**Field player for the middle-size robot soccer league**

**Who and why**
- A university robotics team needs five players and a spare for one season: 6 robots a year.
- Students build, carry and repair them, often beside the field.

**League limits**
- Fits a 520 x 520 mm square, is at most 800 mm high, and weighs at most 40 kg.
- Plays a size 5 ball: 220 mm, up to 0.45 kg.

**Play**
- Moves in any direction while turning: at least 3.5 m/s and 3 m/s² in every direction.
- Keeps a rolling ball while it brakes, turns and reverses.
- Shoots at 10 m/s along the ground, and can lob over an opponent. Strength is chosen at each shot.
- Changes between ground shot and lob within 1 s. A full shot is ready every 12 s.
- Sees ball and field lines all round out to 6 m, and balls in the air ahead.

**Power**
- Runs for one half, 15 minutes, at 24 V.
- Uses the team's slide-on tool packs: 24 V, 3.3 Ah, 88 x 150 x 85 mm, 1.75 kg each.
- Packs are changed at half-time without tools.

**Handling and safety**
- Indoor carpet, dry.
- Survives a ball at 10 m/s, and a bump with another robot at 1 m/s, from any side.
- Two people can lift it by hand.
- A stop switch on the outside cuts all motion. No dangerous stored energy remains after 20 s.

**Cost**
- At most EUR 20,000 in parts per robot.
- At most EUR 1,000 for moulds, dies and other special tools, for all six together.

**Shop and suppliers**
- The faculty workshop has saws, presses, lathes, milling machines, welding and desktop printers. Local firms offer casting, moulding, sheet work, grinding, powder printing, plating, painting and circuit boards.

**Design reasoning**

## What the match asks of the machine

I take 36 kg as the working mass, 118 N on each of three wheels. A 0.45 kg ball at 10 m/s carries 22.5 J. If it stops in about 5 ms, it pushes with roughly 1 kN. A bump at 1 m/s, taken in 7 mm of foam, gives 1²/(2 x 0.007) = 71 m/s². At the side bumpers' skimmed corners the 10 mm foam is 8.3 mm thick; squeezed as far, by 0.7 x 8.3 = 5.8 mm, it gives 86 m/s². Foam may peak at twice these means, but an equally heavy robot gives way and halves them. I design fastenings inside the robot for 10 g.

## Three choices that set the layout

| Choice | Taken | Rejected, and why |
|---|---|---|
| Drive | three omni wheels, 120° apart | Four omni wheels add a motor, gearhead and 25 A amplifier, and need suspension to keep all four on the carpet. Steered wheels need two motors each. The price aim decides. |
| Kick | solenoid and lever | Air: a 32 mm cylinder with 100 mm stroke at 6 bar uses 0.56 l of free air a shot. 75 shots from a bottle falling from 10 to 6 bar need 10.5 l, nearly two balls' volume. A wound spring must be wound anew for each strength. |
| All-round view | one camera under a convex mirror | A ring of cameras multiplies cameras, links and computing. |

One wheel points to the rear and two stand 60° either side of the front, which leaves the front open for the ball. The solenoid lies along the centre, 120 mm above the floor, over the rear motor. Batteries fill the side bays under the electronics trays. A sheet tower carries the cameras.

## Getting 3.5 m/s in the worst direction

Each wheel is 125 mm across. A 150 W motor with 12:1 gearhead turns it at 600 rpm: 10 x π x 0.125 = 3.9 m/s. That is also the robot's speed in its slowest direction, along one wheel's rolling line.

Peak torque is 5 N m, or 5/0.0625 = 80 N at the rim. In the weakest direction the three wheels together give 1.5 x 80 = 120 N, so 120/36.45 = 3.3 m/s². The hardest-working wheel then needs a friction coefficient of 80/118 = 0.68. Acceleration also shifts weight off the leading wheels, which then need more; how much has to be worked out from the height of the centre of gravity.

The wheel has its own shaft in two 6002 bearings, so the gearhead need not carry the wheel. The hub is dished over the bearing housing, which puts the wheel's middle between the bearings. On the outer roller row the outer bearing sees 118 x 18.5/14 = 156 N, little beside its static rating of about 2,800 N. At peak torque the key presses on the aluminium hub with 833/(1.5 x 8) = 69 MPa.

Two rows of ten rollers are staggered to cover each other's gaps. With 118 N spread along one roller, its 3 mm pin sees 118 x 21.2/8 = 313 N mm, or 118 MPa.

## Keeping the ball rolling

Two sprung levers press driven rubber wheels on the ball. Each wheel is 56 mm across and runs at about 1,670 rpm, 4.9 m/s at the rim, faster than the robot. Rated torque gives 0.12/0.028 = 4.3 N a wheel; speeding up the rolling ball at 3 m/s² takes up to 5/3 x 0.45 x 3 = 2.3 N. How hard the levers must press to pass that on is still to be worked out.

A potentiometer on each lever reports where the ball is. A rubber buffer catches a lever that a hard ball throws up. Two passive rollers low in the opening stop the ball itself.

## One kicker for ground shots and lobs

A 4.7 mF capacitor at 450 V holds 0.5 x 0.0047 x 450² = 476 J. Pulse length sets the strength. A 50 W charger refills it in 476/50 = 9.5 s.

The coil has 600 turns of 0.9 mm wire, about 1.8 ohm. Of the plunger's three lengths only the middle one is steel; nose and tail are hollow 7075 to save moving mass.

The plunger's pin runs in a slot in the kick lever. With the pivot up, the striker meets the ball at 315 - 205 = 110 mm, its centre. A screw lowers the pivot by 60 mm, and the striker then meets it at 50 mm and lifts it. At 70 mm/s this takes 0.86 s. The Tr8 x 2 screw has a lead angle near 5°. At a friction coefficient of 0.1 it slips only above 6°, so it holds at rest without current; if kicks shake it down, the motor must hold it.

In a lob the striker sits 70 mm below the drive pin. If the 16 x 12 mm strap ahead of the slot took 1 kN alone, it would see 70,000/512 = 137 MPa, and about twice that at the slot's end; 7075-T6 yields near 500 MPa.

A shot that misses the ball leaves about 41 J in the plunger, an estimate. A butyl cone should stop it in 16 of the 22 mm left for its squeeze, which a trial has to show.

## Seeing from the top

The mirror sits just under the height limit, and its rim looks about 3° above the horizon. A ball at 6 m lies about 6° below it. A depth camera at the tower's knee watches the air ahead. The cloth shirt carries the team colour.

## Making six without dies

The tooling limit rules out stamped panels and moulded housings. One small mould, for 360 rollers a year, is the exception.

| Pieces | Material | Process and what it asks |
|---|---|---|
| Base plate, deck, trays | 6061, 10 and 4 mm | laser-cut flat, then drilled |
| Uprights | 6061 bar | sawn; threads in the ends |
| Skirts, tower | 5052, 2 and 3 mm | laser, brake; inner bend radii 2 and 4 mm |
| Brackets, carriage, lever stands | 6061 | milled; paired bores in one set-up |
| Bulkheads, levers | 7075 | milled |
| Hubs, bearing housings | 6061 | turned; hubs also milled and broached |
| Wheel shafts | C45 | turned, seats ground |
| Plunger core | S235 | turned, ground |
| Rollers | polyurethane on brass | moulded over the bush |
| Docks, hood, camera bar | PA12 | powder printed, no mould |
| High-voltage box | PETG | filament printed |
| Bumpers, pads | foam | cut from sheet; side bumpers skimmed at their widest corner |

Motors, gearheads, amplifiers, computers, cameras, charger and bearings are bought.

## Power, leads and stopping

Two packs in parallel hold 6.6 Ah. Drives at 15 A mean and electronics at 5 A use 20 x 0.25 = 5 Ah in a half. Each pack is fused at its dock.

The stop switch at the rear drops the drive relay. The firing board then empties the capacitor to 60 V, in an estimated 15 s. All 450 V parts except the coil, its lead, and the charge lamp with its wires lie in one closed box. The lamp's legs are sleeved, because the left hand hole ends about 40 mm from them.

The wheel motors' leads drop between the two trays. The depth camera feeds a graphics module on the tower's shelf; that module's link and the mirror camera's lead come down through the shelf's grommet. Each ball motor's lead is clipped to its lever, and the free run behind the clip bends with the lever's travel.

## Building and servicing

Drive units, solenoid, trays and ball levers are built on the bench and screwed to the base plate in that order. Deck, height drive, computer and tower follow. Until the computer is fitted, deck windows give access to the plugs of drive amplifiers and terminals.

For a battery change, two star knobs are slackened. The side skirt lifts 2.8 mm off pegs 2.5 mm high and pulls away, and the pack slides out.

## Check against the brief

| Target | Verdict |
|---|---|
| 520 x 520 mm | Met: 517 long with levers down, 518 wide. With corners only rounded, the foam would make it 520.4, so they are skimmed by 1.2 mm a side. Bends and glue can use up the 1 mm left there, so each robot must be gauged |
| 800 mm high | Met: 781 over the marker's screws |
| 40 kg | Not shown: 36 is my working figure. The parts' masses must be summed, with guards, relay and fan |
| 3.5 m/s | To be tested: 3.9 at a full 24 V without turning; at 3.5 it can still turn at (3.93 - 3.5)/0.212 = 2 rad/s. Below 24 x 3.5/3.93 = 21.4 V it is missed, so the packs' voltage under load must be known |
| 3 m/s² | To be tested: 3.3 if the carpet grips |
| Keeping the ball | To be tested |
| 10 m/s shot, lob, chosen strength | To be tested: estimate 11.5 m/s |
| Height change in 1 s | To be tested: 0.86 s plus starting and stopping |
| Full shot every 12 s | To be tested: 9.5 s holds only at the charger's full 50 W without losses; a long series is missed (below) |
| View to 6 m, balls in the air | To be tested |
| 15 minutes at 24 V, team's packs | Packs fit; running time to be tested: 5 of 6.6 Ah at the assumed mean currents |
| Battery change without tools | To be tested: no tool is needed, but the lifted skirt clears its pegs by only 0.3 mm and the top cover by 0.2 mm. Bends vary by as much, so the pegs must be shorter |
| Ball at 10 m/s, bump at 1 m/s | **Missed** at the front, where the ball motors stand unguarded (below); to be tested from the other sides |
| Lifting by two people | To be tested: there is a hand hole each side, 100 x 40 mm. A robot that slips can crush a foot, so the holes take all four fingers, about 85 mm abreast; 60 mm would be too tight. Beside the shelf's tabs there is no room for that width, so the holes lie below them |
| Stop switch; safe in 20 s | **Missed**: the switch cuts power to the drives, but no axis has a brake, so a moving robot rolls on. When the drive relay drops, a second one must short the wheel motors through resistors, sized for at most 5 N m a wheel. Their torque fades with speed, so from 3.9 m/s the robot still rolls about 3.9²/3.3 = 4.6 m; the team must say whether that is short enough. To be tested: 15 s is an estimate |
| EUR 20,000, EUR 1,000 tools | Not costed; three wheels, one mirror camera, sheet and printed parts serve it. Parts and roller mould must be priced before release |

Weak spots I don't accept:
- The ball motors stand about 40 mm ahead of the bumper, unguarded. A held ball also reaches well behind their tips, so its permitted depth must be settled with the league before six are built. The motors need padded guards, for shins as much as for bumps. With 520 - 517 = 3 mm of length left they must also move back, and their swing through the skirts' notches and their grip on the ball be tested anew.
- Each full shot can warm the coil by about 3 K. After some 17 in a row the controller bars kicks at 80 °C. A fan must carry off up to 476/12 = 40 W, with its air led through the 4 mm gap between winding and shell, which is now shut; the flow has to be worked out, and the openings must keep fingers and carpet fluff off the 450 V winding.
- The plunger's tail rests only 6 mm from the rear wheel's rollers, and after a missed shot the return buffer may give 5 mm of that. The 1 mm left rests on an estimate, so the tail must be shortened, and its spring and buffer with it.

A trade-off I accept:
- The wheel bearings have no added seals, which suits dry carpet only.

The model that follows doesn't yet have the braking relay, ball motors set back behind guards, coil fan, shorter skirt pegs or shorter plunger tail. I hold back its release until it has them all.

design.py (build123d, millimetres) builds the pieces and their assembly, and ends with product, the parts list, where each made piece names the folder of its shop programs. Its other words: bodies: what moves as one, the first standing still; joins: how the copies of a body hold; joints: a tree, each at 0 in the pose drawn; stops: copies that meet at the end of a range; loops: pins that close a linkage; couples: gears, screws, belts and cables; rolls: how it runs on the floor; springs: their two ends; cables: drawn only; order: each copy with the way it comes from, and how far; show: about six seconds of the product at work; along: threaded on before the wire is fixed; yearly: how many are made in a year; spec: the ratings, loads, sizes and flows of such a product; drives: what moves each axis; tools: tool points with their payload; unit: two parts of one bought reducer or screw. Part 1 of 4:

FILE: design.py
"""Middle-size league soccer robot: three omni wheels, two ball levers, a solenoid kicker and a mirror camera.

The ball opening faces -x. Azimuths count from +x, the rear; side 1 is the robot's right (+y), side -1 its left.
"""

import math

from build123d import *


# Threads: pitch and clearance hole
PITCH = {2: 0.4, 3: 0.5, 4: 0.7, 5: 0.8, 6: 1, 8: 1.25}
CLEAR = {2: 2.4, 3: 3.4, 4: 4.5, 5: 5.5, 6: 6.6}
COUNTERBORE, COUNTERSINK = {3: 6, 4: 8, 6: 11}, 9  # the countersink is for M4, ISO 10642
CLINCH_HOLE, STANDOFF_HOLE, INSERT_HOLE, INSERT_DEPTH = 5.4, 4.2, 4, 8
TRIPOD_D, TRIPOD_PITCH = 6.35, 1.27  # 1/4-20 UNC
CLIP_D, CLIP_T, CLIP_REACH = 4, 1.2, 10  # nylon P-clip
LEAD_IN, PRESS = 0.5, 0.01  # interference of the bearing seats

# Base: a corner face over each wheel, three long sides, and six facets between them
CORNER, FACET, SIDE = 249, 226, 206  # from the centre to the skirt's outside
BASE_FACES = [(turn + az, far) for turn in (0, 120, 240) for az, far in ((0, CORNER), (45, FACET), (60, SIDE), (75, FACET))]
SHEET, BEND_R = 2, 2
THICK_SHEET, THICK_BEND_R = 3, 4  # the tower's shelf and mast
BEND_RADIUS = {SHEET: BEND_R, THICK_SHEET: THICK_BEND_R}
PLATE_Z, PLATE_T = 12, 10
FLOOR = PLATE_Z + PLATE_T
BASE_TOP, COVER_GAP, DECK_T = 228, 5, 4  # deck
DECK_TOP = BASE_TOP - SHEET - COVER_GAP
DECK_Z = DECK_TOP - DECK_T
ROOM_H = DECK_Z - FLOOR
SEAM = 0.4
EDGE_BREAK = 0.3  # on cut edges that a hand meets
BUMPER_T, BUMPER_Z, BUMPER_H = 10, 12, 62
RECESS = [(-230, 98), (-204, 98), (-186, 72), (-150, 62), (-132, 36)]  # right half of the ball opening in the base plate
MOUTH = [(-205, 153), (-150, 137), (-130, 128)]  # right edge of the opening in deck and top cover
UPRIGHT_T, UPRIGHT_W, SEAM_UPRIGHT_W = 15, 20, 30
UPRIGHT_U, SEAM_U, SKIRT_END_U, NOTCH_U = 109, 100, 44, 93  # along a facet, from the foot of its normal
MOUTH_POST_U, MOUTH_POST_H = 58, 100  # backs the skirt where the ball hits it
SKIRT_SCREW_Z, SKIRT_HOLE = (90, 192), 5  # holes in bent sheet are wide for M4
NOTCH_Z = (145, 200)
COVER_SCREWS = [(x, s * y) for x, y in ((-134, 156), (128, 86)) for s in (1, -1)]  # the front pair
KNOB_D, KNOB_H, KNOB_HUB, KNOB_HUB_H, KNOB_STUD, KNOB_NUT_HOLE = 25, 16, 12, 8, 10, 6.4  # star knob M5
SKIRT_TABS = {s: [(60, SIDE, u, 46), (120, CORNER, 0, 52)] for s, u in ((1, 0), (-1, -48))}  # by side: a face, then the knob's place along it and inside it
SKIRT_LUGS = {s: [(60, SIDE, -88, 15), (75, FACET, 80, 15)] for s in (1, -1)}  # likewise for the pegs
SKIRT_TAB_W, SKIRT_TAB_END, SKIRT_LUG_W, SKIRT_LUG_END = 40, 11, 18, 8
SKIRT_LIFT, PEG_L = 2.8, 10  # a side skirt lifts so far off its pegs
FRAME_DOWEL_D, POST_DOWEL_D, POST_DOWEL_U, FRAME_DOWEL_SEAT, DOWEL_PLAY = 4, 3, 6.5, 7.5, 0.1
MAIN_SWITCH, SWITCH_D = (130, 122), 16
DECK_PORTS = [(108, 22), (108, -22)]  # cable ways
PORT_D, FRONT_PORT, FRONT_PORT_D, DECK_CLIP = 35, (-80, -60), 25, (-72, 90)
DECK_WINDOWS = [[(28, -58), (110, -58), (110, -162), (28, -162)],  # over the terminals, and over the drive amplifiers
                [(-60, -50), (14, -50), (14, -124), (-60, -124), (-60, -108), (-46, -108), (-46, -92), (-60, -92)]]

# Drive unit, measured along its axle from the robot's centre
DRIVE_AZIMUTHS = (0, 120, 240)
WHEEL_R, WHEEL_AT, ROW_GAP, ROLLERS = 62.5, 212, 20, 10
ROLLER_D, ROLLER_L, ROLLER_BUSH_D, ROLLER_BUSH_L, ROLLER_PIN_D, ROLLER_PIN_L = 19, 20, 8, 20.8, 3, 28
ROLLER_AT = WHEEL_R - ROLLER_D / 2
HUB_R, HUB_HALF, HUB_CUP_D, HUB_HOLLOW_D, HUB_BOSS_D = 59, (ROW_GAP + ROLLER_PIN_D) / 2, 52, 43, 21
HUB_SEAT, HUB_WEB, HUB_END = 10.5, 15, 26  # from the wheel's middle
POCKET_W, POCKET_FLOOR, POCKET_DEPTH, POCKET_R = 21.2, 41.5, 12, 3.2
PIN_SEAT = (ROLLER_PIN_L + 2.8, ROLLER_PIN_D + 0.06, ROLLER_PIN_D + 0.04)  # length, width, depth
WHEEL_COVER_T, WHEEL_SCREW_R, WHEEL_SCREWS = 3, 34, 5
GEAR_AT, GEAR_D, GEAR_L, GEAR_PILOT, GEAR_PCD, GEAR_SHAFT_L = 160, 42, 55.5, 28, 35, 23
MOTOR_D, MOTOR_L, ENCODER_L = 40, 71, 18
MOTOR_SOCKETS = [Rot(0, 0, 30) * Pos(0, MOTOR_D / 2 - 1, 5 - GEAR_L - MOTOR_L) * Rot(-90, 0, 0), Pos(-15, 18, -GEAR_L - MOTOR_L - ENCODER_L / 2) * Rot(0, -90, 90)]  # power, encoder
AXLE_D, KEY_W, KEY_L, KEY_DEPTH, KEYWAY_TO = 12, 4, 12, 2.5, 7.8  # DIN 6885 key
BRACKET_W, BRACKET_T, BRACKET_TOP, BRACKET_WALL, BRACKET_SCREW_U, BRACKET_DOWEL_U, DOWEL_D = 76, 20, 32, 6, 30, 13, 5
DOWEL_SEAT, DOWEL_VENT, WHEEL_NOTCH_W = 7, 4.2, 104
SPIGOT_D, FLANGE_D, FLANGE_T, FLANGE_PCD, NOSE_D, HOUSING_L = 44, 62, 5, 53, 40, 45.5
BEARING_BORE, BEARING_D, BEARING_W, BEARING_AT, BEARING_GAP = 15, 32, 9, 199, 5  # 6002
BEARING_SPAN = 2 * BEARING_W + BEARING_GAP
SPACER_D, SPACER_BORE = BEARING_D - 0.2, BEARING_D - 4  # between the outer rings, so that the press does not load the balls
CIRCLIP_GROOVE_D, CIRCLIP_GROOVE_W = 33.7, 1.3  # DIN 472, 32 x 1.2
HOUSING_AT = GEAR_AT + BRACKET_T
CIRCLIP_Z = BEARING_AT - HOUSING_AT + BEARING_SPAN + 0.1
STUB_L, SHAFT_COLLAR_D, COUPLING_D, COUPLING_L, COUPLING_AT, COUPLING_SCREW = 15, 19, 22, 30, 168, 7
KEY_Z = (-STUB_L / 2, BEARING_SPAN + 0.5 + STUB_L / 2)

# Solenoid, measured along x
PLUNGER_Z, PLUNGER_D, STROKE = 120, 26, 100
PLUNGER_TIP, NOSE_L, CORE_L, TAIL_L, PLUNGER_BORE, TAIL_COLLAR_D, TAIL_COLLAR_T = -101, 131, 88, 68.5, 20, 48, 5  # at rest the core stands 16 mm into the coil
NOSE_HEAD_T, NOSE_HOLLOW, FORK_GAP, FORK_DEPTH, FORK_PIN_Z, STUD_L, STUD_IN_CORE = 23, 104, 12.8, 41, 12, 35, 13
SPANNER_PCD, SPANNER_HOLE = 38, 4.2  # a pin spanner in the tail's collar tightens both studs to 30 N m, against a bar in the fork
COIL_L, COIL_BORE, COIL_D, TUBE_WALL, TUBE_SEAT = 100, 28, 40, 0.8, 2.5
COIL_LAYERS, COIL_TURNS, COIL_WIRE = 6, 100, 0.9  # 1.8 ohm, for a shot of 11.5 m/s through the lever; both ends lie at the rear cheek
SHELL_D, SHELL_WALL, CHEEK_T, CHEEK_GROOVE, END_PLATE_T = 50, 1, 3, (2, 1.5), 0.5  # the groove brings out the start of the winding
GUIDE_L, GUIDE_NECK_D, GUIDE_NECK_L, STACK_RING, STACK_RING_SQUEEZED = 6, 33, 4.7, 3, 2.4  # an O-ring 33 x 3 clamps the stack
SPOUT_W, SPOUT_H, SADDLE, COIL_LEAD, THERMISTOR_AT, THERMISTOR = 10, 12, (22, 30), 87, 79, (3, 10)  # the lead bush, along the coil
BULKHEAD_X, BULKHEAD_W, BULKHEAD_T, BULKHEAD_SEAT = (-53, 43), 82, 15, 12.7  # x of the inner faces
BULKHEAD_FOOT_U, BULKHEAD_TOP_U, BULKHEAD_DOWEL_U = 28.5, 16, 36
SHELL_L, COIL_X = COIL_L + 2 * CHEEK_T, BULKHEAD_X[1] + BULKHEAD_SEAT - GUIDE_L - END_PLATE_T - CHEEK_T - COIL_L
SHELL_X, TUBE_L = COIL_X - CHEEK_T, SHELL_L + 2 * (END_PLATE_T + TUBE_SEAT) - 1
CORE_X, TAIL_X, BUFFER_X = PLUNGER_TIP + NOSE_L, PLUNGER_TIP + NOSE_L + CORE_L, BULKHEAD_X[1] + BULKHEAD_T
TAIL_COLLAR_X, SPRING_X = TAIL_X + TAIL_L - TAIL_COLLAR_T, BULKHEAD_X[1] + BULKHEAD_SEAT + GUIDE_NECK_L
BUFFER_D, BUFFER_BORE, BUFFER_SQUEEZE, RETURN_BUFFER_D, RETURN_BUFFER_T = 60, 33.5, 22, 42, 10  # a missed shot of 41 J squeezes the buffer by 16, and the return buffer by 5
BUFFER_L = TAIL_COLLAR_X - BUFFER_X - STROKE + BUFFER_SQUEEZE
RETURN_SPRING_D, RETURN_SPRING_WIRE, RETURN_SPRING_COILS, RETURN_SPRING_FREE = 30.5, 1.8, 8.5, 138  # 9 N at rest, 62 N at the end of the stroke
RETURN_SPRING_L = round(TAIL_COLLAR_X - SPRING_X, 1)

# Kick lever and height drive
KICK_X, KICK_Z, KICK_T, KICK_REACH, KICK_SWING, LIFT = -130, 315, 12, 205, 40, 60
KICK_BACK, KICK_FRONT, KICK_KNEE, KICK_SOLE = 52, 20, 121, 219  # the leg's faces behind the pivot, its ends below it
KICK_SLOT_X, KICK_SLOT_ENDS = PLUNGER_TIP + FORK_PIN_Z - KICK_X, (127, 206)
KICK_PIN_D, KICK_BUSH_D, STRIKER_D, STRIKER_L = 10, 12, 22, 18
STRIKER_STUD, STRIKER_RELIEF, STRIKER_BEVEL, TOMMY_HOLE, TOMMY_Z = 9.3, (4.6, 2.5), 4, 4.2, 7.5
CLEVIS_W, CLEVIS_GAP = 36, 14.4  # the plunger's fork is as wide, and takes the same pin
CARRIAGE_Z, CARRIAGE_H, CARRIAGE_W, CARRIAGE_D = 299, 30, 80, 28
SCREW_X, ROD_Y, ROD_D, ROD_SEAT, ROD_BUSH_D = -70, 29, 10, 6, 14
FOOT_SEAT_D, FOOT_SEAT, FOOT_SCREW_SUNK = 9.93, 12, 3  # the rods are pressed into the foot, which alone holds them upright
YOKE_Z, YOKE_T, YOKE_D = CARRIAGE_Z + CARRIAGE_H, 14, 42
FOOT_H, FOOT_X = CARRIAGE_Z - LIFT - DECK_TOP, (-11, 19)
NEMA_SIDE, NEMA_PITCH, NEMA_PILOT, LIFT_MOTOR_L, LEAD, LEAD_SCREW_L, NUT_PCD = 42, 31, 22, 58, 2, 100, 16  # NEMA 17 face, Tr8 x 2
NUT_HOLE, NUT_ROOM_D, SCREW_WAY_D = 10.4, 23, 12
HOME_PITCH, HOME_Z, LIFT_SOCKET = 9.5, 7.7, 32  # the switch changes over at 8.4
HOOD_W, HOOD_WALL, HOOD_SCREW_Y, GUARD_W = 59, 3, 35, 100
HOOD = [(-91, 336), (-148, 336), (-163, 300), (-163, 256), (-125, 256), (-100, 222), (-91, 222)]

# Ball lever. Its frame: x forward and toed in, y up, z along the pivot, outward on the right side
LEVER_AT, LEVER_TOE, LEVER_REST, LEVER_LIFT, LEVER_REACH = (-112, 95, 114), 20, 38, 30, 100
LEVER_HOLD = 15  # while it dribbles; the ball comes in 59 mm from its first touch, and meets the supports at 19 degrees
LEVER_W, LEVER_T, LEVER_OUT, LEVER_SCREW_U = 22, 10, 37, 5
LEVER_HEAD_W, LEVER_HEAD_L, LEVER_THROAT = 32, 8, 30  # the throat slopes so as to clear the skirt
LEVER_DOWEL_U, LEVER_DOWEL_SEAT = 11.5, 3.98  # two dowels, pressed into the gear plate at 4 P7, take the twist of the overhung gear
LEVER_CLIP_X = 56
STAND_T, STAND_OUT, STAND_SCREWS, STAND_PINS = 20, 20, (22, 50), (13, 59)
PIVOT_D, PIVOT_BUSH_D, PIVOT_BUSH_L, PIVOT_FLANGE_D, PIVOT_FLANGE = 10, 12, 9, 18, 1  # flanged bush to ISO 3547
PIVOT_SEAT_D, PIVOT_COLLAR_D, PIVOT_END_PLAY = PIVOT_BUSH_D - PRESS, 13.5, 0.1
STOP_D, STOP_BORE, STOP_T, STOP_ALONG, STOP_PIN_D, STOP_PIN_L, STOP_PIN_SEAT = 14, 7.7, 10, 21, 8, 24, 7.97
LEVER_BUFFER_D, LEVER_BUFFER_T, LEVER_BUFFER_ALONG, STAND_TOP = 40, 12, 68, 87  # it catches a lever that the ball throws up with as much as 10 J
POST_ALONG, POST_ON_STAND, POST_L, POST_NECK, POST_GROOVE_Z = 45, (58, -44), 19, 3, 7
LEVER_SPRING_D, LEVER_SPRING_WIRE, LEVER_SPRING_FREE = 8, 1, 52
SENSOR_D, SENSOR_EARS, SENSOR_FLAT, LEVER_FLAT, BALL_SHAFT_FLAT = 23, 15, 2.2, 4.2, 3.2
CUBE, CUBE_OUT, CUBE_AHEAD, CUBE_PCD, CUBE_PILOT, GEAR_PLATE_T, BALL_MOTOR_D, BALL_MOTOR_L = 30, 7, 4, 30, 16, 6, 25, 50
CUBE_TILT, CUBE_TURN = 15, 50  # they lean the wheel so that its rim runs the way that the ball rolls
GEAR_PLATE_ARM, TACHO_D, TACHO_L = LEVER_OUT - CUBE_OUT, 22, 7
BALL_WHEEL_D, BALL_RIM_D, BALL_WHEEL_W, BALL_WHEEL_AT, TREAD_R, BALL_SHAFT_D, BALL_BOSS_L = 56, 38, 17, 19, 9, 8, 8
BALL_SOCKET, SENSOR_SOCKET = Pos(CUBE / 2 + BALL_MOTOR_L - 13, 0, 1 - (CUBE + BALL_MOTOR_D) / 2) * Rot(180, 0, 0), Pos(0, SENSOR_D / 2 - 1, 8.5) * Rot(-90, 0, 0)
SUPPORT_AT, SUPPORT_D, SUPPORT_W, SUPPORT_R = (58, -62), 44, 11.7, 5
SHOULDER_D, SHOULDER_L, SHOULDER_SUNK, SHOULDER_NECK, SHOULDER_THREAD = 10, 16, 4, 2.8, 13  # ISO 7379, M8

# Electronics bays
TRAY_Z, TRAY_T, TRAY_X, TRAY_Y, TRAY_POST_D = 116, 4, (-66, 114), (42, 168), 12
TRAY_TOP = TRAY_Z + TRAY_T
TRAY_POSTS = [(-38, 156), (10, 54), (92, 54)]
BATTERY, BATTERY_AT, SHOE_L, SHOE_W, DOCK_T = (88, 150, 77), 154, 78, 60, 5
DOCK_END, BATTERY_PAD, BATTERY_PAD_Z, DOCK_FUSE_Y = SHOE_L / 2 + 0.3, (110, 40, 8), 55, 7  # the pad in the skirt holds the pack on its contacts
DOCK_SCREWS, CONTACT_SCREWS = [(25, 46), (25, -46)], [(-50, 21), (-50, -21)]
AMPLIFIER, SMALL_AMPLIFIER, AMPLIFIER_X, AMPLIFIER_Y, SMALL_AMPLIFIER_Y = (25, 82, 62), (22, 38, 55), (-52, -24, 4), -86, -150
IO_AT, IO_L, IO_H, IO_ROWS, IO_SLICES, IO_COUPLER = (70, -102), 116, 72, (-33, -11, 11, 33), (8, -4, -16, -28, -40, -52), 32
HV_BOX, HV_AT, HV_WALL, HV_LID_T, HV_LID_HOLE = (180, 126, 85), (24, 105), 2.5, 3, 3.8
HV_SCREWS = [(x, y) for x in (-84, 84) for y in (-57, 57)]
CAPACITOR_D, CAPACITOR_L, CAPACITOR_AT, CAPACITOR_PITCH, CRADLE_X = 77, 143, (-79, -21, 42.5), 32, (-55, 40)
HV_PORTS, HV_PORT_Z = [(1, 47, 5), (1, 38, 2.5), (1, 30, 3), (1, 2, 4), (-1, 30, 2.5)], 76  # end, y and diameter: coil, drive rail, trigger, charger supply, lamp
CAPACITOR_STOP, CAPACITOR_STOP_Y, CAPACITOR_PAD = (6, 56), 24, (70, 24, 6)
FIRING_BOARD, FIRING_AT, BOARD_T = (156, 40), (0, 39, 42), 1.6
FIRING_HOLES = [(x, y) for x in (-73.5, 73.5) for y in (-15.5, 15.5)]
FIRING_PLUGS = {"charger": (-72, 0), "capacitor": (66.5, -3), "coil": (46, -3), "trigger": (5, -15.5), "drive rail": (-35, -15.5), "lamp": (-7, -15.5)}
LAMP_PITCH, LAMP_WIRE = 2.5, 1.2  # the charge lamp's legs and plug, and its 600 V PTFE wires
CHARGER, CHARGER_EARS, CHARGER_Z, CHARGER_SOCKET_Z = (88, 36, 26), 50, 6.5, 17
POWER_BOARD, POWER_AT, POWER_STANDOFF = (96, 128), (176, 0), 12
POWER_HOLES = [(x, y) for x in (-43.5, 43.5) for y in (-59.5, 59.5)]
POWER_PLUGS = {"battery 1": (38, -32), "battery 2": (38, 32), "main switch": (30, -57), "stop switch": (-5, -58),
               "computer": (4, -40), "graphics": (17, -40), "fieldbus": (6, -50), "light": (18, -50), "charger": (-41, -35), "firing board": (-41, -47),
               **{f"drive {k + 1}": (-40 + 14 * k, 43) for k in range(3)}, **{f"small drive {k + 1}": (-28 + 14 * k, 56) for k in range(3)}}
IMU_AT, IMU_EARS = (0, 0), 19
PC, PC_X, PC_LUG_T, MOUNT_H = (121, 235, 55), 14.5, 2.5, 15
PC_SOCKETS = [(35, y) for y in (-40, -20, 0, 20, 40)]
PC_MOUNTS = [(x, s * y) for x, y in ((-54, 100), (83, 48)) for s in (1, -1)]

# Tower: six faces, 60 degrees apart. A row: height, then the shirt's distance from the axis at the rear, side, front leg and front
HEM, KNEE, CROWN = (229, 150, 121, 158, 118), (425, 88, 78, 104, 98), (596, 70, 54, 66, 52)
BIB = (425, 88, 78, 114, 128)  # the upper tier's faces, carried on down to the knee
LOWER, UPPER = (HEM, KNEE), (BIB, CROWN)
CLOTH, CLOTH_R, TAPE_T = 0.5, 11, 2.5
FRAME_IN = CLOTH + TAPE_T
SIDE_ARCH, FRONT_ARCH = (92, 62, 298), (90, 32, 358)  # half widths at hem and top, height
HANDLE_W, HANDLE_Z, HANDLE_H = 100, 330, 40  # for four fingers, below the shelf's tabs
STOP_SWITCH_Z, LIGHT_Z, LIGHT_BOARD, LIGHT_PLUG, LIGHT_HOLE_U, LIGHT_STANDOFF = 357, 399, (48, 30), (0, -10.5), 19.5, 10
WINDOW_Z, WINDOW_U, BAND_Z, BAND_U = 305, (88, 60), 390, (86, 50)
FOOT_W, FOOT_OUT, FOOT_SCREW_OUT, FOOT_SCREW_U, TAB_L, TAB_SCREW = 50, 22, 13, 16, 30, 22
SHELF_TABS = [(1, -42, 20, (0,)), (2, 8, 56, (-18, 18)), (4, -8, 56, (-18, 18)), (5, 42, 20, (0,))]  # face, middle, width, screws
HEAD_TABS = [(5, 0, 48, (-15, 15)), (0, 0, 20, (0,)), (1, 0, 48, (-15, 15))]
MAST_FOOT, MAST_FOOT_IN, MAST_SCREW_IN, MAST_SCREW_U = (9, 106), 18, 20, (-34, -6, 24, 52)  # middle and width of a foot
SHELF_PORT = (55, 0)
GRAPHICS, GRAPHICS_X, GRAPHICS_SOCKETS = (44, 54, 87), 0, [(-8, y) for y in (-17, 0, 17)]
BAR, BAR_X, BAR_WALL, DEPTH_CAMERA = (80, 264, 66), -73, 3, (66, 249, 43)
BAR_FLOOR, BAR_PORT, BAR_SCREWS = 9, (-38, 33), [(x, y) for x in (-6, 28) for y in (-40, 40)]
BAR_INLET, BAR_INLET_Y, BAR_INLET_PITCH, BAR_INLETS, BAR_OUTLET = (60, 5), 108, 8, 4, (52, 40)  # air for the camera's own fan
BAR_LID_SCREWS = [(x, y) for x in (-28, 28) for y in (-128.5, 128.5)]
BAR_TOP = KNEE[0] + BAR[2] + SHEET

# Head
HEAD_Z = CROWN[0]
COLLAR_D, COLLAR_FLOOR, COLLAR_PCD = 95, 22, 82
RING_D, RING_H, RING_SEAT, RING_SCREW_Z = 90, 14, 7, 3.5  # the tube lifts off the collar with its ring
COLLAR_SPIGOT, COLLAR_GROOVE = (72, 64, 6.5), (70, 3.2)
SEAT_D, SEAT_H, SEAT_BORE, SEAT_PCD, SEAT_HOLE, SEAT_TOP, CAMERA_PCD = 62, 40, 47, 54.5, 3.8, 4, 38
CLEAR_TUBE_D, CLEAR_TUBE_WALL, CLEAR_TUBE_L = 80, 2, 143
SEAT_Z = HEAD_Z + COLLAR_FLOOR
CAP_Z, CAP_D, CAP_T, CAP_RIM, MIRROR_SEAT = SEAT_Z + RING_SEAT + CLEAR_TUBE_L, 88, 8, 5, 2.5
MIRROR_D, MIRROR_H, MIRROR_A, MIRROR_B, MIRROR_SPIGOT = 60, 20, 21, 24, 16  # a hyperbola with the lens at its far focus
LENS_D, LENS_L, C_MOUNT, CAMERA_NOSE, CAMERA_L, NEEDLE_D, NEEDLE_L = 31, 48, 25.4, 30, 45, 3, 30
MARKER_D, MARKER_T, MARKER_PCD, MARKER_TURN = 204, 2, 58, 70


# Places

def polar(r, angle):
    return r * math.cos(math.radians(angle)), r * math.sin(math.radians(angle))


def ring(pcd, count, start=0):
    return [polar(pcd / 2, start + 360 * k / count) for k in range(count)]


def both_sides(half):
    """An outline that is symmetric about the x axis, from its right half."""
    return [*half, *((x, -y) for x, y in reversed(half))]


def above(points, z):
    """Places on a face that looks up."""
    return [Pos(x, y, z) for x, y in points]


def below(points, z):
    """Places on a face that looks down."""
    return [Pos(x, y, z) * FLIP for x, y in points]


def facing(point, way):
    return Plane(origin=point, z_dir=way).location


def on(frames, places):
    return [frame * place for frame in frames for place in places]


def plan(places):
    return [(p.position.X, p.position.Y) for p in places]


def upright_plane(azimuth, far=0, z=0):
    """x runs round the robot, y up, z outward."""
    return Plane(origin=(*polar(far, azimuth), z), x_dir=(*polar(1, azimuth + 90), 0), z_dir=(*polar(1, azimuth), 0))


def corners(faces, inset=0):
    """Corners of the polygon whose sides are given as (azimuth, distance)."""
    points = []
    for (a, p), (b, q) in zip(faces, faces[1:] + faces[:1]):
        (ca, sa), (cb, sb), p, q = polar(1, a), polar(1, b), p - inset, q - inset
        points.append(((p * sb - q * sa) / (ca * sb - sa * cb), (q * ca - p * cb) / (ca * sb - sa * cb)))
    return points


def hexagon(row):
    return [(60 * k, row[column]) for k, column in enumerate((1, 2, 3, 4, 3, 2))]


def tower_face(tier, k, inset=0):
    """Face k of a tier: x runs round the tower, y up its slope, z outward."""
    (azimuth, low), (_, high) = (hexagon(row)[k % 6] for row in tier)
    foot = upright_plane(azimuth, low, tier[0][0])
    return Plane(origin=foot.origin, x_dir=foot.x_dir, z_dir=foot.z_dir * (tier[1][0] - tier[0][0]) + Vector(0, 0, low - high)).offset(-inset)


def up_slope(face, z):
    return (z - face.origin.Z) / face.y_dir.Z


def spot(face, u, z):
    """The place on a face that lies u along it, at height z."""
    return face.location * Pos(u, up_slope(face, z))


def turned_over(plane):
    return Plane(origin=plane.origin, x_dir=plane.x_dir, z_dir=-plane.z_dir)


def bend_axis(a, b, radius):
    """The axis of a bend of that outer radius between two planes, which are the bend's outside."""
    n, m = a.z_dir, b.z_dir
    way = n.cross(m)
    return Axis((m.cross(way) * (n.dot(a.origin) - radius) + way.cross(n) * (m.dot(b.origin) - radius)) / way.dot(way), way)


def tab_ends(face, level, middle, width, thick=SHEET):
    """Ends of the bend's axis between an upright or leaning face and a level plate."""
    axis = bend_axis(face, level, BEND_RADIUS[thick] + thick)
    centre = axis.position - face.x_dir * axis.position.dot(face.x_dir)
    return [centre + face.x_dir * (middle + way * width / 2) for way in (-1, 1)]


def tab_screws(tier, tabs, z, frame, thick):
    """Screws through the frame into the tabs that hang from a plate at height z."""
    places = []
    for k, middle, width, screws in tabs:
        face = tower_face(tier, k, FRAME_IN)
        root = face.to_local_coords(tab_ends(face.offset(-frame), Plane.XY.offset(z), middle, width, thick)[0]).Y
        places += [face.location * Pos(middle + u, root - TAB_SCREW) for u in screws]
    return places


def lever_frame(side):
    x, y, z = LEVER_AT
    ahead = Vector(*polar(-1, side * LEVER_TOE), 0)
    return Plane(origin=(x, side * y, z), x_dir=ahead, z_dir=ahead.cross(Vector(0, 0, 1))).location


def gear_face(side):
    """The face of a ball wheel's gearbox that lies on its plate, in the lever's frame: x outward, z toward the pivot."""
    return Pos(LEVER_REACH, 0, side * CUBE_OUT) * Rot(0, 0, CUBE_TILT) * Plane(origin=(CUBE_AHEAD, 0, 0), x_dir=(0, 0, side), z_dir=(-1, 0, 0)).location


def inside_skirt(rows):
    """The places of knobs or pegs, right and then left."""
    return plan([Rot(0, 0, s * az) * Pos(far - inside, s * u) for s in SIDES for az, far, u, inside in rows[s]])


def outward(side, point, z):
    """A place in a ball lever's frame, z out from its origin, that looks away from the ball."""
    return Pos(*point, side * z) * (Pos() if side > 0 else FLIP)


FLIP = Rot(180, 0, 0)
SIDES = (1, -1)
UPRIGHTS = [Rot(0, 0, az) * Pos(FACET - SHEET - UPRIGHT_T / 2, s * UPRIGHT_U, FLOOR) for az, s in ((75, 1), (165, -1), (285, -1), (195, 1))]
SEAM_UPRIGHTS = [Rot(0, 0, 45 * s) * Pos(FACET - SHEET - UPRIGHT_T / 2, -s * SEAM_U, FLOOR) * Rot(0, 0, 90 - 90 * s) for s in SIDES]
MOUTH_POSTS = [Rot(0, 0, 165 * s) * Pos(FACET - SHEET - UPRIGHT_T / 2, -s * MOUTH_POST_U, FLOOR) for s in SIDES]
POST_DOWELS = plan(on(UPRIGHTS + SEAM_UPRIGHTS + MOUTH_POSTS, [Pos(0, POST_DOWEL_U)]))
KNOBS, PEGS = inside_skirt(SKIRT_TABS), inside_skirt(SKIRT_LUGS)
SKIRT_SCREWS = [spot(upright_plane(45 * s, FACET), -s * (SEAM_U + SEAM_UPRIGHT_W / 4), z) for s in SIDES for z in SKIRT_SCREW_Z]

DRIVES = [upright_plane(az, 0, WHEEL_R).location for az in DRIVE_AZIMUTHS]
ROWS = [Pos(0, 0, ROW_GAP / 2), Rot(0, 0, 180 / ROLLERS) * FLIP * Pos(0, 0, ROW_GAP / 2)]
ROW_ROLLERS = [Rot(0, 0, 360 * k / ROLLERS) * Pos(ROLLER_AT, 0) * Rot(90, 0, 0) for k in range(ROLLERS)]
BRACKET_SCREWS, BRACKET_DOWELS = (plan(on(DRIVES, [Pos(s * u, 0, GEAR_AT + BRACKET_T / 2) for s in SIDES])) for u in (BRACKET_SCREW_U, BRACKET_DOWEL_U))

SOLENOID = upright_plane(0, 0, PLUNGER_Z).location
BULKHEADS = [SOLENOID * Pos(0, 0, BULKHEAD_X[0]), SOLENOID * Pos(0, 0, BULKHEAD_X[1]) * Rot(0, 180, 0)]
BULKHEAD_FEET, BULKHEAD_TOPS, BULKHEAD_DOWELS = (plan(on(BULKHEADS, [Pos(s * u, 0, -BULKHEAD_T / 2) for s in SIDES])) for u in (BULKHEAD_FOOT_U, BULKHEAD_TOP_U, BULKHEAD_DOWEL_U))
COIL = SOLENOID * Pos(0, 0, COIL_X)
COIL_OUTLET, COIL_SENSOR = (facing((0, COIL_D / 2, z), (0, 1, 0)) for z in (COIL_LEAD, THERMISTOR_AT))
KICK = Location((KICK_X, 0, KICK_Z), (90, 0, 0))
RODS = [(0, s * ROD_Y) for s in SIDES]
GUIDE_FOOT, CARRIAGE, YOKE = (Pos(SCREW_X, 0, z) for z in (DECK_TOP, CARRIAGE_Z, YOKE_Z))
YOKE_FRONT = upright_plane(180, YOKE_D / 2)
HOOD_SCREWS = [spot(YOKE_FRONT, s * HOOD_SCREW_Y, YOKE_T / 2) for s in SIDES]
HOOD_FOOT_SCREWS = [spot(upright_plane(180, -FOOT_X[0]), s * HOOD_SCREW_Y, YOKE_T / 2 + 1) for s in SIDES]
HOOD_EAR_T = (3, 3 + YOKE_D / 2 + FOOT_X[0])  # at the yoke and at the foot
HOOD_EARS = [frame * place * Pos(0, 0, thick) for frame, places, thick in zip((YOKE, GUIDE_FOOT), (HOOD_SCREWS, HOOD_FOOT_SCREWS), HOOD_EAR_T) for place in places]
HOME_SCREWS = [spot(YOKE_FRONT, s * HOME_PITCH / 2, HOME_Z) for s in SIDES]
NEMA_HOLES = [(s * NEMA_PITCH / 2, t * NEMA_PITCH / 2) for s in SIDES for t in SIDES]

STANDS = [lever_frame(s) for s in SIDES]
LEVERS = [stand * Rot(0, 0, LEVER_REST) for stand in STANDS]
LEVER_STOPS = plan([Rot(0, 0, LEVER_REST) * Pos(STOP_ALONG, -(LEVER_W + STOP_D) / 2), Rot(0, 0, LEVER_REST + LEVER_LIFT) * Pos(LEVER_BUFFER_ALONG, (LEVER_W + LEVER_BUFFER_D) / 2)])
STOP_PINS = [stand * outward(s, point, STAND_OUT + STAND_T / 2 + thick - STOP_PIN_L) for s, stand in zip(SIDES, STANDS) for point, thick in zip(LEVER_STOPS, (STOP_T, LEVER_BUFFER_T))]
STAND_FEET, STAND_DOWELS = (plan([stand * Pos(x, 0, s * STAND_OUT) for s, stand in zip(SIDES, STANDS) for x in row]) for row in (STAND_SCREWS, STAND_PINS))
CUBE_HOLES = ring(CUBE_PCD, 4, 45 + CUBE_TURN)
GEAR_PLATE_SCREWS, GEAR_PLATE_DOWELS = ([(GEAR_PLATE_ARM, s * u) for s in SIDES] for u in (LEVER_SCREW_U, LEVER_DOWEL_U))
GEAR_PLATES = [lever * gear_face(s) for s, lever in zip(SIDES, LEVERS)]
CUBE_SEATS = [plate * Rot(0, 0, -s * CUBE_TURN) for s, plate in zip(SIDES, GEAR_PLATES)]
CUBES = [place * Pos(0, -s * CUBE / 2, -CUBE / 2) * Rot(90 * s, 0, 0) for s, place in zip(SIDES, CUBE_SEATS)]
CUBE_THREADS = on([Pos(0, s * CUBE / 2, -CUBE / 2) * Rot(-90 * s, 0, 0) for s in SIDES], above(ring(CUBE_PCD, 4, 45), 0))
BALL_WHEELS = on(CUBES, [Pos(0, 0, BALL_WHEEL_AT) * Rot(0, 180, 0)])
SPRING_POSTS = [(stand * outward(s, POST_ON_STAND, STAND_OUT + STAND_T / 2), lever * outward(s, (POST_ALONG, 0), LEVER_OUT + LEVER_T / 2)) for s, stand, lever in zip(SIDES, STANDS, LEVERS)]
SPRING_EYES = [[(post * Pos(0, 0, POST_GROOVE_Z)).position for post in pair] for pair in SPRING_POSTS]
LEVER_SPRING_L = round((SPRING_EYES[0][1] - SPRING_EYES[0][0]).length - DOWEL_D - 1.3, 1)
LEVER_SPRINGS = [facing((a + b) / 2, b - a) * Pos(0, 0, -LEVER_SPRING_L / 2) for a, b in SPRING_EYES]
CABLE_CLIPS = [*(lever * outward(s, (LEVER_CLIP_X, CLIP_REACH), LEVER_OUT + LEVER_T / 2) * Rot(0, 0, -90 * s) for s, lever in zip(SIDES, LEVERS)), Pos(*DECK_CLIP, DECK_Z) * FLIP]
CLIP_SCREWS = on(CABLE_CLIPS, [Pos(CLIP_REACH, 0, 2 * CLIP_T)])

DOCKS = [Rot(0, 0, 60 * s) * Pos(BATTERY_AT, 0, FLOOR) for s in SIDES]
POST_FEET = [(x, s * y) for s in SIDES for x, y in TRAY_POSTS]
HV = Pos(*HV_AT, TRAY_TOP)
CHARGER_SCREWS = [(FIRING_AT[0] + s * CHARGER_EARS, FIRING_AT[1]) for s in SIDES]
AMPLIFIER_SCREWS = [(x, y + s * size[1] / 4) for y, size in ((AMPLIFIER_Y, AMPLIFIER), (SMALL_AMPLIFIER_Y, SMALL_AMPLIFIER)) for x in AMPLIFIER_X for s in SIDES]
RAIL_SCREWS = [(IO_AT[0], IO_AT[1] + s * (IO_L / 2 - 12)) for s in SIDES]
POWER_POSTS = [(POWER_AT[0] + x, POWER_AT[1] + y) for x, y in POWER_HOLES]
IMU_SCREWS = [(IMU_AT[0], IMU_AT[1] + s * IMU_EARS) for s in SIDES]

LEG_FACES = (0, 2, 4)
LEG_SCREWS = {k: plan([Rot(0, 0, 60 * k) * Pos(hexagon(HEM)[k][1] + FOOT_SCREW_OUT, s * FOOT_SCREW_U) for s in SIDES]) for k in LEG_FACES}
DECK_NUTS = [*(p for k in LEG_FACES for p in LEG_SCREWS[k]), *COVER_SCREWS]
SHELF_SCREWS, HEAD_SCREWS = tab_screws(LOWER, SHELF_TABS, KNEE[0], SHEET, THICK_SHEET), tab_screws(UPPER, HEAD_TABS, HEAD_Z, THICK_SHEET, SHEET)
MAST_SCREWS = plan([Rot(0, 0, 60 * s) * Pos(KNEE[2] - MAST_SCREW_IN, s * u) for s in SIDES for u in MAST_SCREW_U])
GRAPHICS_SCREWS = [(GRAPHICS_X - 8, s * 17) for s in SIDES]
REAR_FACE = tower_face(LOWER, 0, FRAME_IN)
LIGHT_POSTS = [spot(REAR_FACE, s * LIGHT_HOLE_U, LIGHT_Z) for s in SIDES]
CHARGE_LAMP = spot(tower_face(LOWER, 4, FRAME_IN), 18, 385)
RING_SCREWS = [upright_plane(az, RING_D / 2, RING_SCREW_Z).location for az in (0, 120, 240)]


# Features. Each works on the part that is being built.

STANDING, HANGING = (Align.CENTER, Align.CENTER, Align.MIN), (Align.CENTER, Align.CENTER, Align.MAX)


def outline(points, plane=Plane.XY, radius=0):
    with BuildSketch(plane) as sketch:
        Polygon(*points, align=None)
        if radius:
            fillet(sketch.vertices(), radius)
    return sketch.sketch


def turned(*profile):
    """Revolves (diameter, z) points about z. A third number chamfers that corner."""
    with BuildSketch(Plane.XZ) as half:
        Polygon(*[(p[0] / 2, p[1]) for p in profile], align=None)
        for d, z, size in (p for p in profile if len(p) == 3):
            chamfer(half.vertices().sort_by_distance((d / 2, z, 0))[0], size)
    revolve(half.sketch, Axis.Z)


def sleeve(outer, bore, length, edge=0):
    broken = (edge,) if edge else ()
    turned((bore, 0), (outer, 0, *broken), (outer, length, *broken), (bore, length))


def block(size, *places, mode=Mode.ADD):
    with Locations(*places or [Pos()]):
        Box(*size, align=STANDING, mode=mode)


def boss(places, d, height):
    with Locations(*places):
        Cylinder(d / 2, height, align=STANDING)


def drilled(places, d, depth):
    with Locations(*places):
        Cylinder(d / 2, depth, align=HANGING, mode=Mode.SUBTRACT)


def countersunk(places, d, mouth):
    with Locations(*places):
        Cone(d / 2, mouth / 2, (mouth - d) / 2, align=HANGING, mode=Mode.SUBTRACT)


def seat(places, d, depth):
    """A bore with a lead-in."""
    drilled(places, d, depth)
    countersunk(places, d, d + 2 * LEAD_IN)


def tapped(places, d, depth):
    """A blind thread, with the core hole three pitches deeper."""
    drilled(places, d, depth)
    drilled(places, round(d - PITCH[d] + 0.01, 1), depth + 3 * PITCH[d])


def sockets(size, *places):
    """Shrouded, keyed sockets that stand on a face."""
    block(size, *places)
    block((size[0] - 2, size[1] - 2, size[2]), *on(places, [Pos(0, 0, 1)]), mode=Mode.SUBTRACT)
    block((1.5, 1.5, size[2]), *on(places, [Pos(size[0] / 2 - 1.5, size[1] / 2 - 1.5)]))


def wall(face, points, thick=SHEET):
    """A flat of sheet metal whose outside lies on the face."""
    flat = [face.to_local_coords(Vector(p)) for p in points]
    extrude(outline([(p.X, p.Y) for p in flat], face), thick, dir=-face.z_dir)


def bend(a, b, ends, thick=SHEET):
    """The bend between two flats, from one end of its axis to the other."""
    inner, outer = BEND_RADIUS[thick], BEND_RADIUS[thick] + thick
    strip = [end + a.z_dir * r for end, r in zip((*ends, *ends[::-1]), (inner, inner, outer, outer))]
    revolve(Face(Wire.make_polygon(strip)), bend_axis(a, b, outer), a.z_dir.get_angle(b.z_dir))
    return ends


def corner_bend(a, b, *heights, thick=SHEET):
    axis = bend_axis(a, b, BEND_RADIUS[thick] + thick)
    return bend(a, b, [axis.position + axis.direction * ((z - axis.position.Z) / axis.direction.Z) for z in heights], thick)


def hanging_tab(tier, z, frame, thick, k, middle, width):
    face, level = tower_face(tier, k, FRAME_IN + frame), Plane.XY.offset(z)
    ends = bend(face, level, tab_ends(face, level, middle, width, thick), thick)
    wall(face, [*ends, *(end - face.y_dir * TAB_L for end in ends[::-1])], thick)
    return ends


def inward_tab(face, level, middle, width, reach):
    """A tab that is cut free at a skirt's edge and folded in, with its outside on the level."""
    ends = tab_ends(face, level, middle, width)
    block((width + 2 * SHEET, 10, 30), Plane(origin=(ends[0] + ends[1]) / 2, x_dir=face.x_dir, z_dir=level.z_dir).location, mode=Mode.SUBTRACT)
    bend(face, level, ends)
    wall(level, [*ends, *(end - face.z_dir * (reach - BEND_R - SHEET) for end in ends[::-1])])


def band(faces, ends, out, thick, radius, z):
    """The section of a strip that follows the base's faces, its outside so far beyond them."""
    with BuildSketch(Plane.XY.offset(z)) as strip:
        with BuildLine():
            tips = []
            for inset, r in ((-out, radius + thick), (thick - out, radius)):
                tips.append(plan([spot(upright_plane(az, far - inset), u, 0) for (az, far), u in zip((faces[0], faces[-1]), ends)]))
                FilletPolyline(tips[-1][0], *corners(faces, inset)[:-1], tips[-1][1], radius=r)
            for outer, inner in zip(*tips):
                Line(outer, inner)
        make_face()
    return strip.sketch


def other_hand(part, plane):
    with BuildPart() as mirrored:
        mirror(part, about=plane)
    return mirrored.part


# Chassis

SIDE_RUN = (BASE_FACES[1:6], (SEAM / 2 - SEAM_U, -SKIRT_END_U))
REAR_RUN = (BASE_FACES[-1:] + BASE_FACES[:2], (SEAM_U + SEAM / 2, -SEAM_U - SEAM / 2))


def make_base_plate():
    with BuildPart() as plate:
        with BuildSketch() as blank:
            Polygon(*corners(BASE_FACES, SHEET + SEAM), align=None)
            Polygon(*both_sides(RECESS), align=None, mode=Mode.SUBTRACT)
            with PolarLocations(WHEEL_AT - (ROW_GAP + ROLLER_D + 7) / 2, len(DRIVES)):  # open to the edge, so that a wheel pulls off in place
                Rectangle(WHEEL_NOTCH_W, WHEEL_NOTCH_W, align=(Align.MIN, Align.CENTER), mode=Mode.SUBTRACT)
            fillet(blank.vertices(), 4)
        extrude(amount=PLATE_T)
        drilled(above(plan(UPRIGHTS + SEAM_UPRIGHTS + MOUTH_POSTS) + BRACKET_SCREWS + BULKHEAD_FEET + STAND_FEET, PLATE_T), CLEAR[6], PLATE_T)
        drilled(above(POST_FEET, PLATE_T), CLEAR[4], PLATE_T)
        drilled(above(BRACKET_DOWELS, PLATE_T), DOWEL_D, DOWEL_SEAT)  # the dowels are shut in under the brackets
        drilled(above(BRACKET_DOWELS, PLATE_T), DOWEL_VENT, PLATE_T)
        drilled(above(BULKHEAD_DOWELS + STAND_DOWELS + PEGS, PLATE_T), FRAME_DOWEL_D, FRAME_DOWEL_SEAT)
        drilled(above(POST_DOWELS, PLATE_T), POST_DOWEL_D, FRAME_DOWEL_SEAT)
        drilled(above(plan(on(DOCKS, above(DOCK_SCREWS + CONTACT_SCREWS, 0))), PLATE_T), 4, PLATE_T)
    return plate.part


def make_upright(width=UPRIGHT_W, screws=()):
    with BuildPart() as upright:
        block((UPRIGHT_T, width, ROOM_H))
        tapped([FLIP, Pos(0, 0, ROOM_H)], 6, 14)
        drilled(below([(0, POST_DOWEL_U)], 0), POST_DOWEL_D + DOWEL_PLAY, 6)
        for u in screws:
            drilled([facing((UPRIGHT_T / 2, u, z - FLOOR), (1, 0, 0)) for z in SKIRT_SCREW_Z], 4, UPRIGHT_T)
    return upright.part


def make_seam_upright():
    return make_upright(SEAM_UPRIGHT_W, [-SEAM_UPRIGHT_W / 4])


def make_mouth_post():
    with BuildPart() as post:
        block((UPRIGHT_T, UPRIGHT_W, MOUTH_POST_H))
        tapped([FLIP], 6, 14)
        drilled(below([(0, POST_DOWEL_U)], 0), POST_DOWEL_D + DOWEL_PLAY, 6)
    return post.part


def make_deck():
    with BuildPart() as deck:
        with BuildSketch() as blank:
            Polygon(*corners(BASE_FACES, SHEET + SEAM), align=None)
            Polygon(*both_sides([(-230, MOUTH[0][1]), *MOUTH, (-104, 100), (-100, 44), (SCREW_X + FOOT_X[0], 20)]), align=None, mode=Mode.SUBTRACT)
            for window in DECK_WINDOWS:
                Polygon(*window, align=None, mode=Mode.SUBTRACT)
            fillet(blank.vertices(), 3)
            with Locations(*[Rot(0, 0, s * az) * Pos(far - SHEET - SEAM, s * u) for s in SIDES for az, far, u, _ in SKIRT_TABS[s]]):
                SlotOverall(SKIRT_TAB_W + 12, 2 * BEND_R, rotation=90, mode=Mode.SUBTRACT)  # room for the bends of the skirts' tabs
        extrude(amount=DECK_T)
        for points, d in ((plan(UPRIGHTS + SEAM_UPRIGHTS) + BULKHEAD_TOPS, CLEAR[6]), (DECK_NUTS, CLINCH_HOLE), (DECK_PORTS, PORT_D),
                          (KNOBS, KNOB_NUT_HOLE), (BULKHEAD_DOWELS, FRAME_DOWEL_D + DOWEL_PLAY),
                          (POWER_POSTS, CLEAR[3]), (PC_MOUNTS + plan(CLIP_SCREWS[2:]), 4), (IMU_SCREWS, 3), ([MAIN_SWITCH], 24), ([FRONT_PORT], FRONT_PORT_D)):
            drilled(above(points, DECK_T), d, DECK_T)
    return deck.part


def make_top_cover():
    with BuildPart() as cover:
        with BuildSketch() as blank:
            Polygon(*corners(BASE_FACES, SHEET + SEAM), align=None)
            Polygon(*both_sides([(-230, MOUTH[0][1]), *MOUTH, (-90, 118)]), align=None, mode=Mode.SUBTRACT)
            Polygon(*corners(hexagon(HEM), CLOTH), align=None, mode=Mode.SUBTRACT)
            with Locations((PC_X, 0)):
                Rectangle(PC[0] + 6, PC[1] + 6, mode=Mode.SUBTRACT)
            fillet(blank.vertices(), BEND_R + SHEET)
        extrude(amount=SHEET)
        drilled(above(COVER_SCREWS, SHEET), CLEAR[4], SHEET)
        drilled(above(KNOBS, SHEET), KNOB_HUB + 1.5, SHEET)
        drilled(above([MAIN_SWITCH], SHEET), SWITCH_D + 0.3, SHEET)
    return cover.part


def side_skirt(side, edge):
    """Drawn on the right. With its two knobs slackened, it lifts off its pegs and pulls away sideways, and the battery slides out."""
    with BuildPart() as skirt:
        extrude(band(*SIDE_RUN, 0, SHEET, BEND_R, PLATE_Z), BASE_TOP - PLATE_Z)
        notch = [(0, NOTCH_Z[0]), (-SKIRT_END_U - 4, NOTCH_Z[0]), (-NOTCH_U, NOTCH_Z[1]), (-NOTCH_U, BASE_TOP), (0, BASE_TOP)]
        extrude(outline(notch, upright_plane(*BASE_FACES[5])), 2 * SHEET, both=True, mode=Mode.SUBTRACT)  # the ball motor swings through here
        if edge:
            across = skirt.edges().filter_by(lambda e: math.isclose(e.length, SHEET, abs_tol=0.01))
            rim = skirt.faces().filter_by(lambda f: any(e in across for e in f.edges()))
            chamfer([e for e in rim.edges() if e not in across], edge)
        for az, far, u, inside in SKIRT_TABS[side]:
            inward_tab(upright_plane(az, far), Plane.XY.offset(DECK_TOP + SHEET), u, SKIRT_TAB_W, inside + SKIRT_TAB_END)
        with BuildSketch(Plane.XY.offset(DECK_TOP)):
            with Locations(*[(x, side * y - SKIRT_TAB_END) for x, y in KNOBS if side * y > 0]):
                SlotCenterToCenter(2 * SKIRT_TAB_END, CLEAR[6], rotation=90)
        extrude(amount=SHEET, mode=Mode.SUBTRACT)
        for az, far, u, inside in SKIRT_LUGS[side]:
            inward_tab(upright_plane(az, far), turned_over(Plane.XY.offset(FLOOR)), u, SKIRT_LUG_W, inside + SKIRT_LUG_END)
        drilled(below(PEGS[:2], FLOOR), SKIRT_HOLE, SHEET)
    return skirt.part


def make_right_skirt(edge=EDGE_BREAK):
    return side_skirt(1, edge)


def make_left_skirt(edge=EDGE_BREAK):
    return other_hand(side_skirt(-1, edge), Plane.XZ)


def make_rear_skirt():
    with BuildPart() as skirt:
        extrude(band(*REAR_RUN, 0, SHEET, BEND_R, PLATE_Z), BASE_TOP - PLATE_Z)
        drilled(SKIRT_SCREWS, SKIRT_HOLE, SHEET)
    return skirt.part


def make_side_bumper():
    with BuildPart() as bumper:
        extrude(band(*SIDE_RUN, BUMPER_T, BUMPER_T, BUMPER_T, -BUMPER_H / 2), BUMPER_H)
        block((2 * CORNER, BUMPER_T, BUMPER_H), Pos(0, CORNER + 1.5 * BUMPER_T, -BUMPER_H / 2), mode=Mode.SUBTRACT)  # skimmed, to stay within the league's square
    return bumper.part


def make_rear_bumper():
    with BuildPart() as bumper:
        extrude(band(*REAR_RUN, BUMPER_T, BUMPER_T, BUMPER_T, -BUMPER_H / 2), BUMPER_H)
    return bumper.part


# Drive unit and omni wheel

def make_motor_bracket():
    foot = FLOOR - WHEEL_R
    with BuildPart() as bracket:
        extrude(outline([(-BRACKET_W / 2, foot), (BRACKET_W / 2, foot), (BRACKET_W / 2, BRACKET_TOP), (-BRACKET_W / 2, BRACKET_TOP)]), BRACKET_T)
        fillet(bracket.edges().filter_by(Axis.Z).group_by(Axis.Y)[-1], 24)
        seat([Pos(0, 0, BRACKET_T)], SPIGOT_D, BRACKET_T - BRACKET_WALL)
        seat([FLIP], GEAR_PILOT, BRACKET_WALL)
        drilled(below(ring(GEAR_PCD, 4, 45), 0), CLEAR[4], BRACKET_WALL)
        tapped(above(ring(FLANGE_PCD, 4, 45), BRACKET_T), 4, 9)
        tapped([facing((s * BRACKET_SCREW_U, foot, BRACKET_T / 2), (0, -1, 0)) for s in SIDES], 6, 14)
        drilled([facing((s * BRACKET_DOWEL_U, foot, BRACKET_T / 2), (0, -1, 0)) for s in SIDES], DOWEL_D + 0.1, 10)
    return bracket.part


def make_bearing_housing():
    shoulder = BEARING_AT - HOUSING_AT
    with BuildPart() as housing:
        turned((BEARING_D - 4, -4), (SPIGOT_D - 0.04, -4, LEAD_IN), (SPIGOT_D - 0.04, 0), (FLANGE_D, 0), (FLANGE_D, FLANGE_T, LEAD_IN), (NOSE_D, FLANGE_T),
               (NOSE_D, HOUSING_L, LEAD_IN), (BEARING_D - PRESS, HOUSING_L, LEAD_IN), (BEARING_D - PRESS, shoulder), (BEARING_D - 4, shoulder))
        drilled([Pos(0, 0, CIRCLIP_Z + CIRCLIP_GROOVE_W)], CIRCLIP_GROOVE_D, CIRCLIP_GROOVE_W)
        drilled(above(ring(FLANGE_PCD, 4, 45), FLANGE_T), CLEAR[4], FLANGE_T)
    return housing.part

def make_wheel_shaft():
    step = BEARING_SPAN + 0.5
    stub, journal = AXLE_D - 0.02, BEARING_BORE + PRESS
    with BuildPart() as shaft:
        turned((0, -STUB_L), (stub, -STUB_L, LEAD_IN), (stub, 0), (journal, 0, 0.3), (journal, BEARING_W), (SHAFT_COLLAR_D, BEARING_W),
               (SHAFT_COLLAR_D, BEARING_W + BEARING_GAP), (journal, BEARING_W + BEARING_GAP), (journal, step, 0.3), (stub, step),
               (stub, step + STUB_L, LEAD_IN), (0, step + STUB_L))
        with BuildSketch(Plane.YZ.offset(AXLE_D / 2 - KEY_DEPTH)):
            with Locations(*[(0, z) for z in KEY_Z]):
                SlotOverall(KEY_L, KEY_W, rotation=90)
        extrude(amount=KEY_W, mode=Mode.SUBTRACT)
        tapped([Pos(0, 0, step + STUB_L)], 4, 9)
    return shaft.part


def make_bearing_spacer():
    return ring_of(SPACER_D, SPACER_BORE, BEARING_GAP)


def keyed_bore(z, length):
    drilled([Pos(0, 0, z + length)], AXLE_D, length)
    block((KEYWAY_TO, KEY_W, length), Pos(KEYWAY_TO / 2, 0, z), mode=Mode.SUBTRACT)


def make_coupling():
    with BuildPart() as coupling:
        sleeve(COUPLING_D, 0, COUPLING_L, LEAD_IN)
        keyed_bore(0, COUPLING_L)
        countersunk([FLIP, Pos(0, 0, COUPLING_L)], AXLE_D, AXLE_D + 2 * LEAD_IN)
        drilled([facing((0, COUPLING_D / 2, COUPLING_SCREW), (0, 1, 0))], 4, COUPLING_D / 2)
    return coupling.part


def roller_pockets(plane):
    with BuildSketch(plane) as pockets:
        with PolarLocations(POCKET_FLOOR + 15, ROLLERS):
            RectangleRounded(30, POCKET_W, POCKET_R)
    return pockets.sketch


def make_omni_wheel_hub():
    with BuildPart() as hub:
        turned((0, HUB_SEAT), (HUB_BOSS_D, HUB_SEAT), (HUB_BOSS_D, HUB_WEB), (HUB_HOLLOW_D, HUB_WEB), (HUB_HOLLOW_D, -HUB_HALF), (2 * HUB_R, -HUB_HALF),
               (2 * HUB_R, HUB_HALF), (HUB_CUP_D, HUB_HALF), (HUB_CUP_D, HUB_END, 3), (0, HUB_END))
        keyed_bore(HUB_SEAT, HUB_END - HUB_SEAT)
        for row in ROWS:
            face = Plane(row).offset(ROLLER_PIN_D / 2)
            extrude(roller_pockets(face), -POCKET_DEPTH, mode=Mode.SUBTRACT)
            with BuildSketch(face):
                with PolarLocations(ROLLER_AT, ROLLERS):
                    SlotOverall(*PIN_SEAT[:2], rotation=90)
            extrude(amount=-PIN_SEAT[2], mode=Mode.SUBTRACT)
            tapped(on([face.location], above(ring(2 * WHEEL_SCREW_R, WHEEL_SCREWS, 180 / ROLLERS), 0)), 4, 9)
    return hub.part


def make_wheel_cover():
    with BuildPart() as cover:
        sleeve(2 * HUB_R, HUB_CUP_D + 1, WHEEL_COVER_T)
        extrude(roller_pockets(Plane.XY), WHEEL_COVER_T, mode=Mode.SUBTRACT)
        drilled(above(ring(2 * WHEEL_SCREW_R, WHEEL_SCREWS, 180 / ROLLERS), WHEEL_COVER_T), CLEAR[4], WHEEL_COVER_T)
    return cover.part


def make_roller():
    end = math.sqrt(WHEEL_R**2 - (ROLLER_L / 2) ** 2) - ROLLER_AT  # the crown follows the wheel's rim
    with BuildPart() as roller:
        with BuildSketch(Plane.XZ):
            with BuildLine():
                Polyline((end, ROLLER_L / 2), (ROLLER_BUSH_D / 2, ROLLER_L / 2), (ROLLER_BUSH_D / 2, -ROLLER_L / 2), (end, -ROLLER_L / 2))
                ThreePointArc((end, -ROLLER_L / 2), (ROLLER_D / 2, 0), (end, ROLLER_L / 2))
            make_face()
        revolve(axis=Axis.Z)
    return roller.part


def make_roller_bush():
    with BuildPart() as bush:
        Cylinder(ROLLER_BUSH_D / 2, ROLLER_BUSH_L)
        Hole((ROLLER_PIN_D + 0.1) / 2)
    return bush.part


# Solenoid

def make_bulkhead():
    low, high = FLOOR - PLUNGER_Z, DECK_Z - PLUNGER_Z
    with BuildPart() as bulkhead:
        with BuildSketch():
            with Locations((0, (low + high) / 2)):
                Rectangle(BULKHEAD_W, ROOM_H)
            with Locations((0, low)):
                SlotCenterToCenter(2 * (WHEEL_R - FLOOR), MOTOR_D + 6, rotation=90, mode=Mode.SUBTRACT)  # straddles the rear motor
            with Locations((0, 54)):
                RectangleRounded(52, 42, 8, mode=Mode.SUBTRACT)  # cable way
        extrude(amount=-BULKHEAD_T)
        seat([Pos()], SHELL_D + 0.1, BULKHEAD_SEAT)
        drilled([Pos()], GUIDE_NECK_D + 0.3, BULKHEAD_T)
        tapped([facing((s * u, y, -BULKHEAD_T / 2), (0, y, 0)) for s in SIDES for u, y in ((BULKHEAD_FOOT_U, low), (BULKHEAD_TOP_U, high))], 6, 14)
        for y, d in ((low, FRAME_DOWEL_D + DOWEL_PLAY), (high, FRAME_DOWEL_D)):
            drilled([facing((s * BULKHEAD_DOWEL_U, y, -BULKHEAD_T / 2), (0, y, 0)) for s in SIDES], d, FRAME_DOWEL_SEAT)
    return bulkhead.part
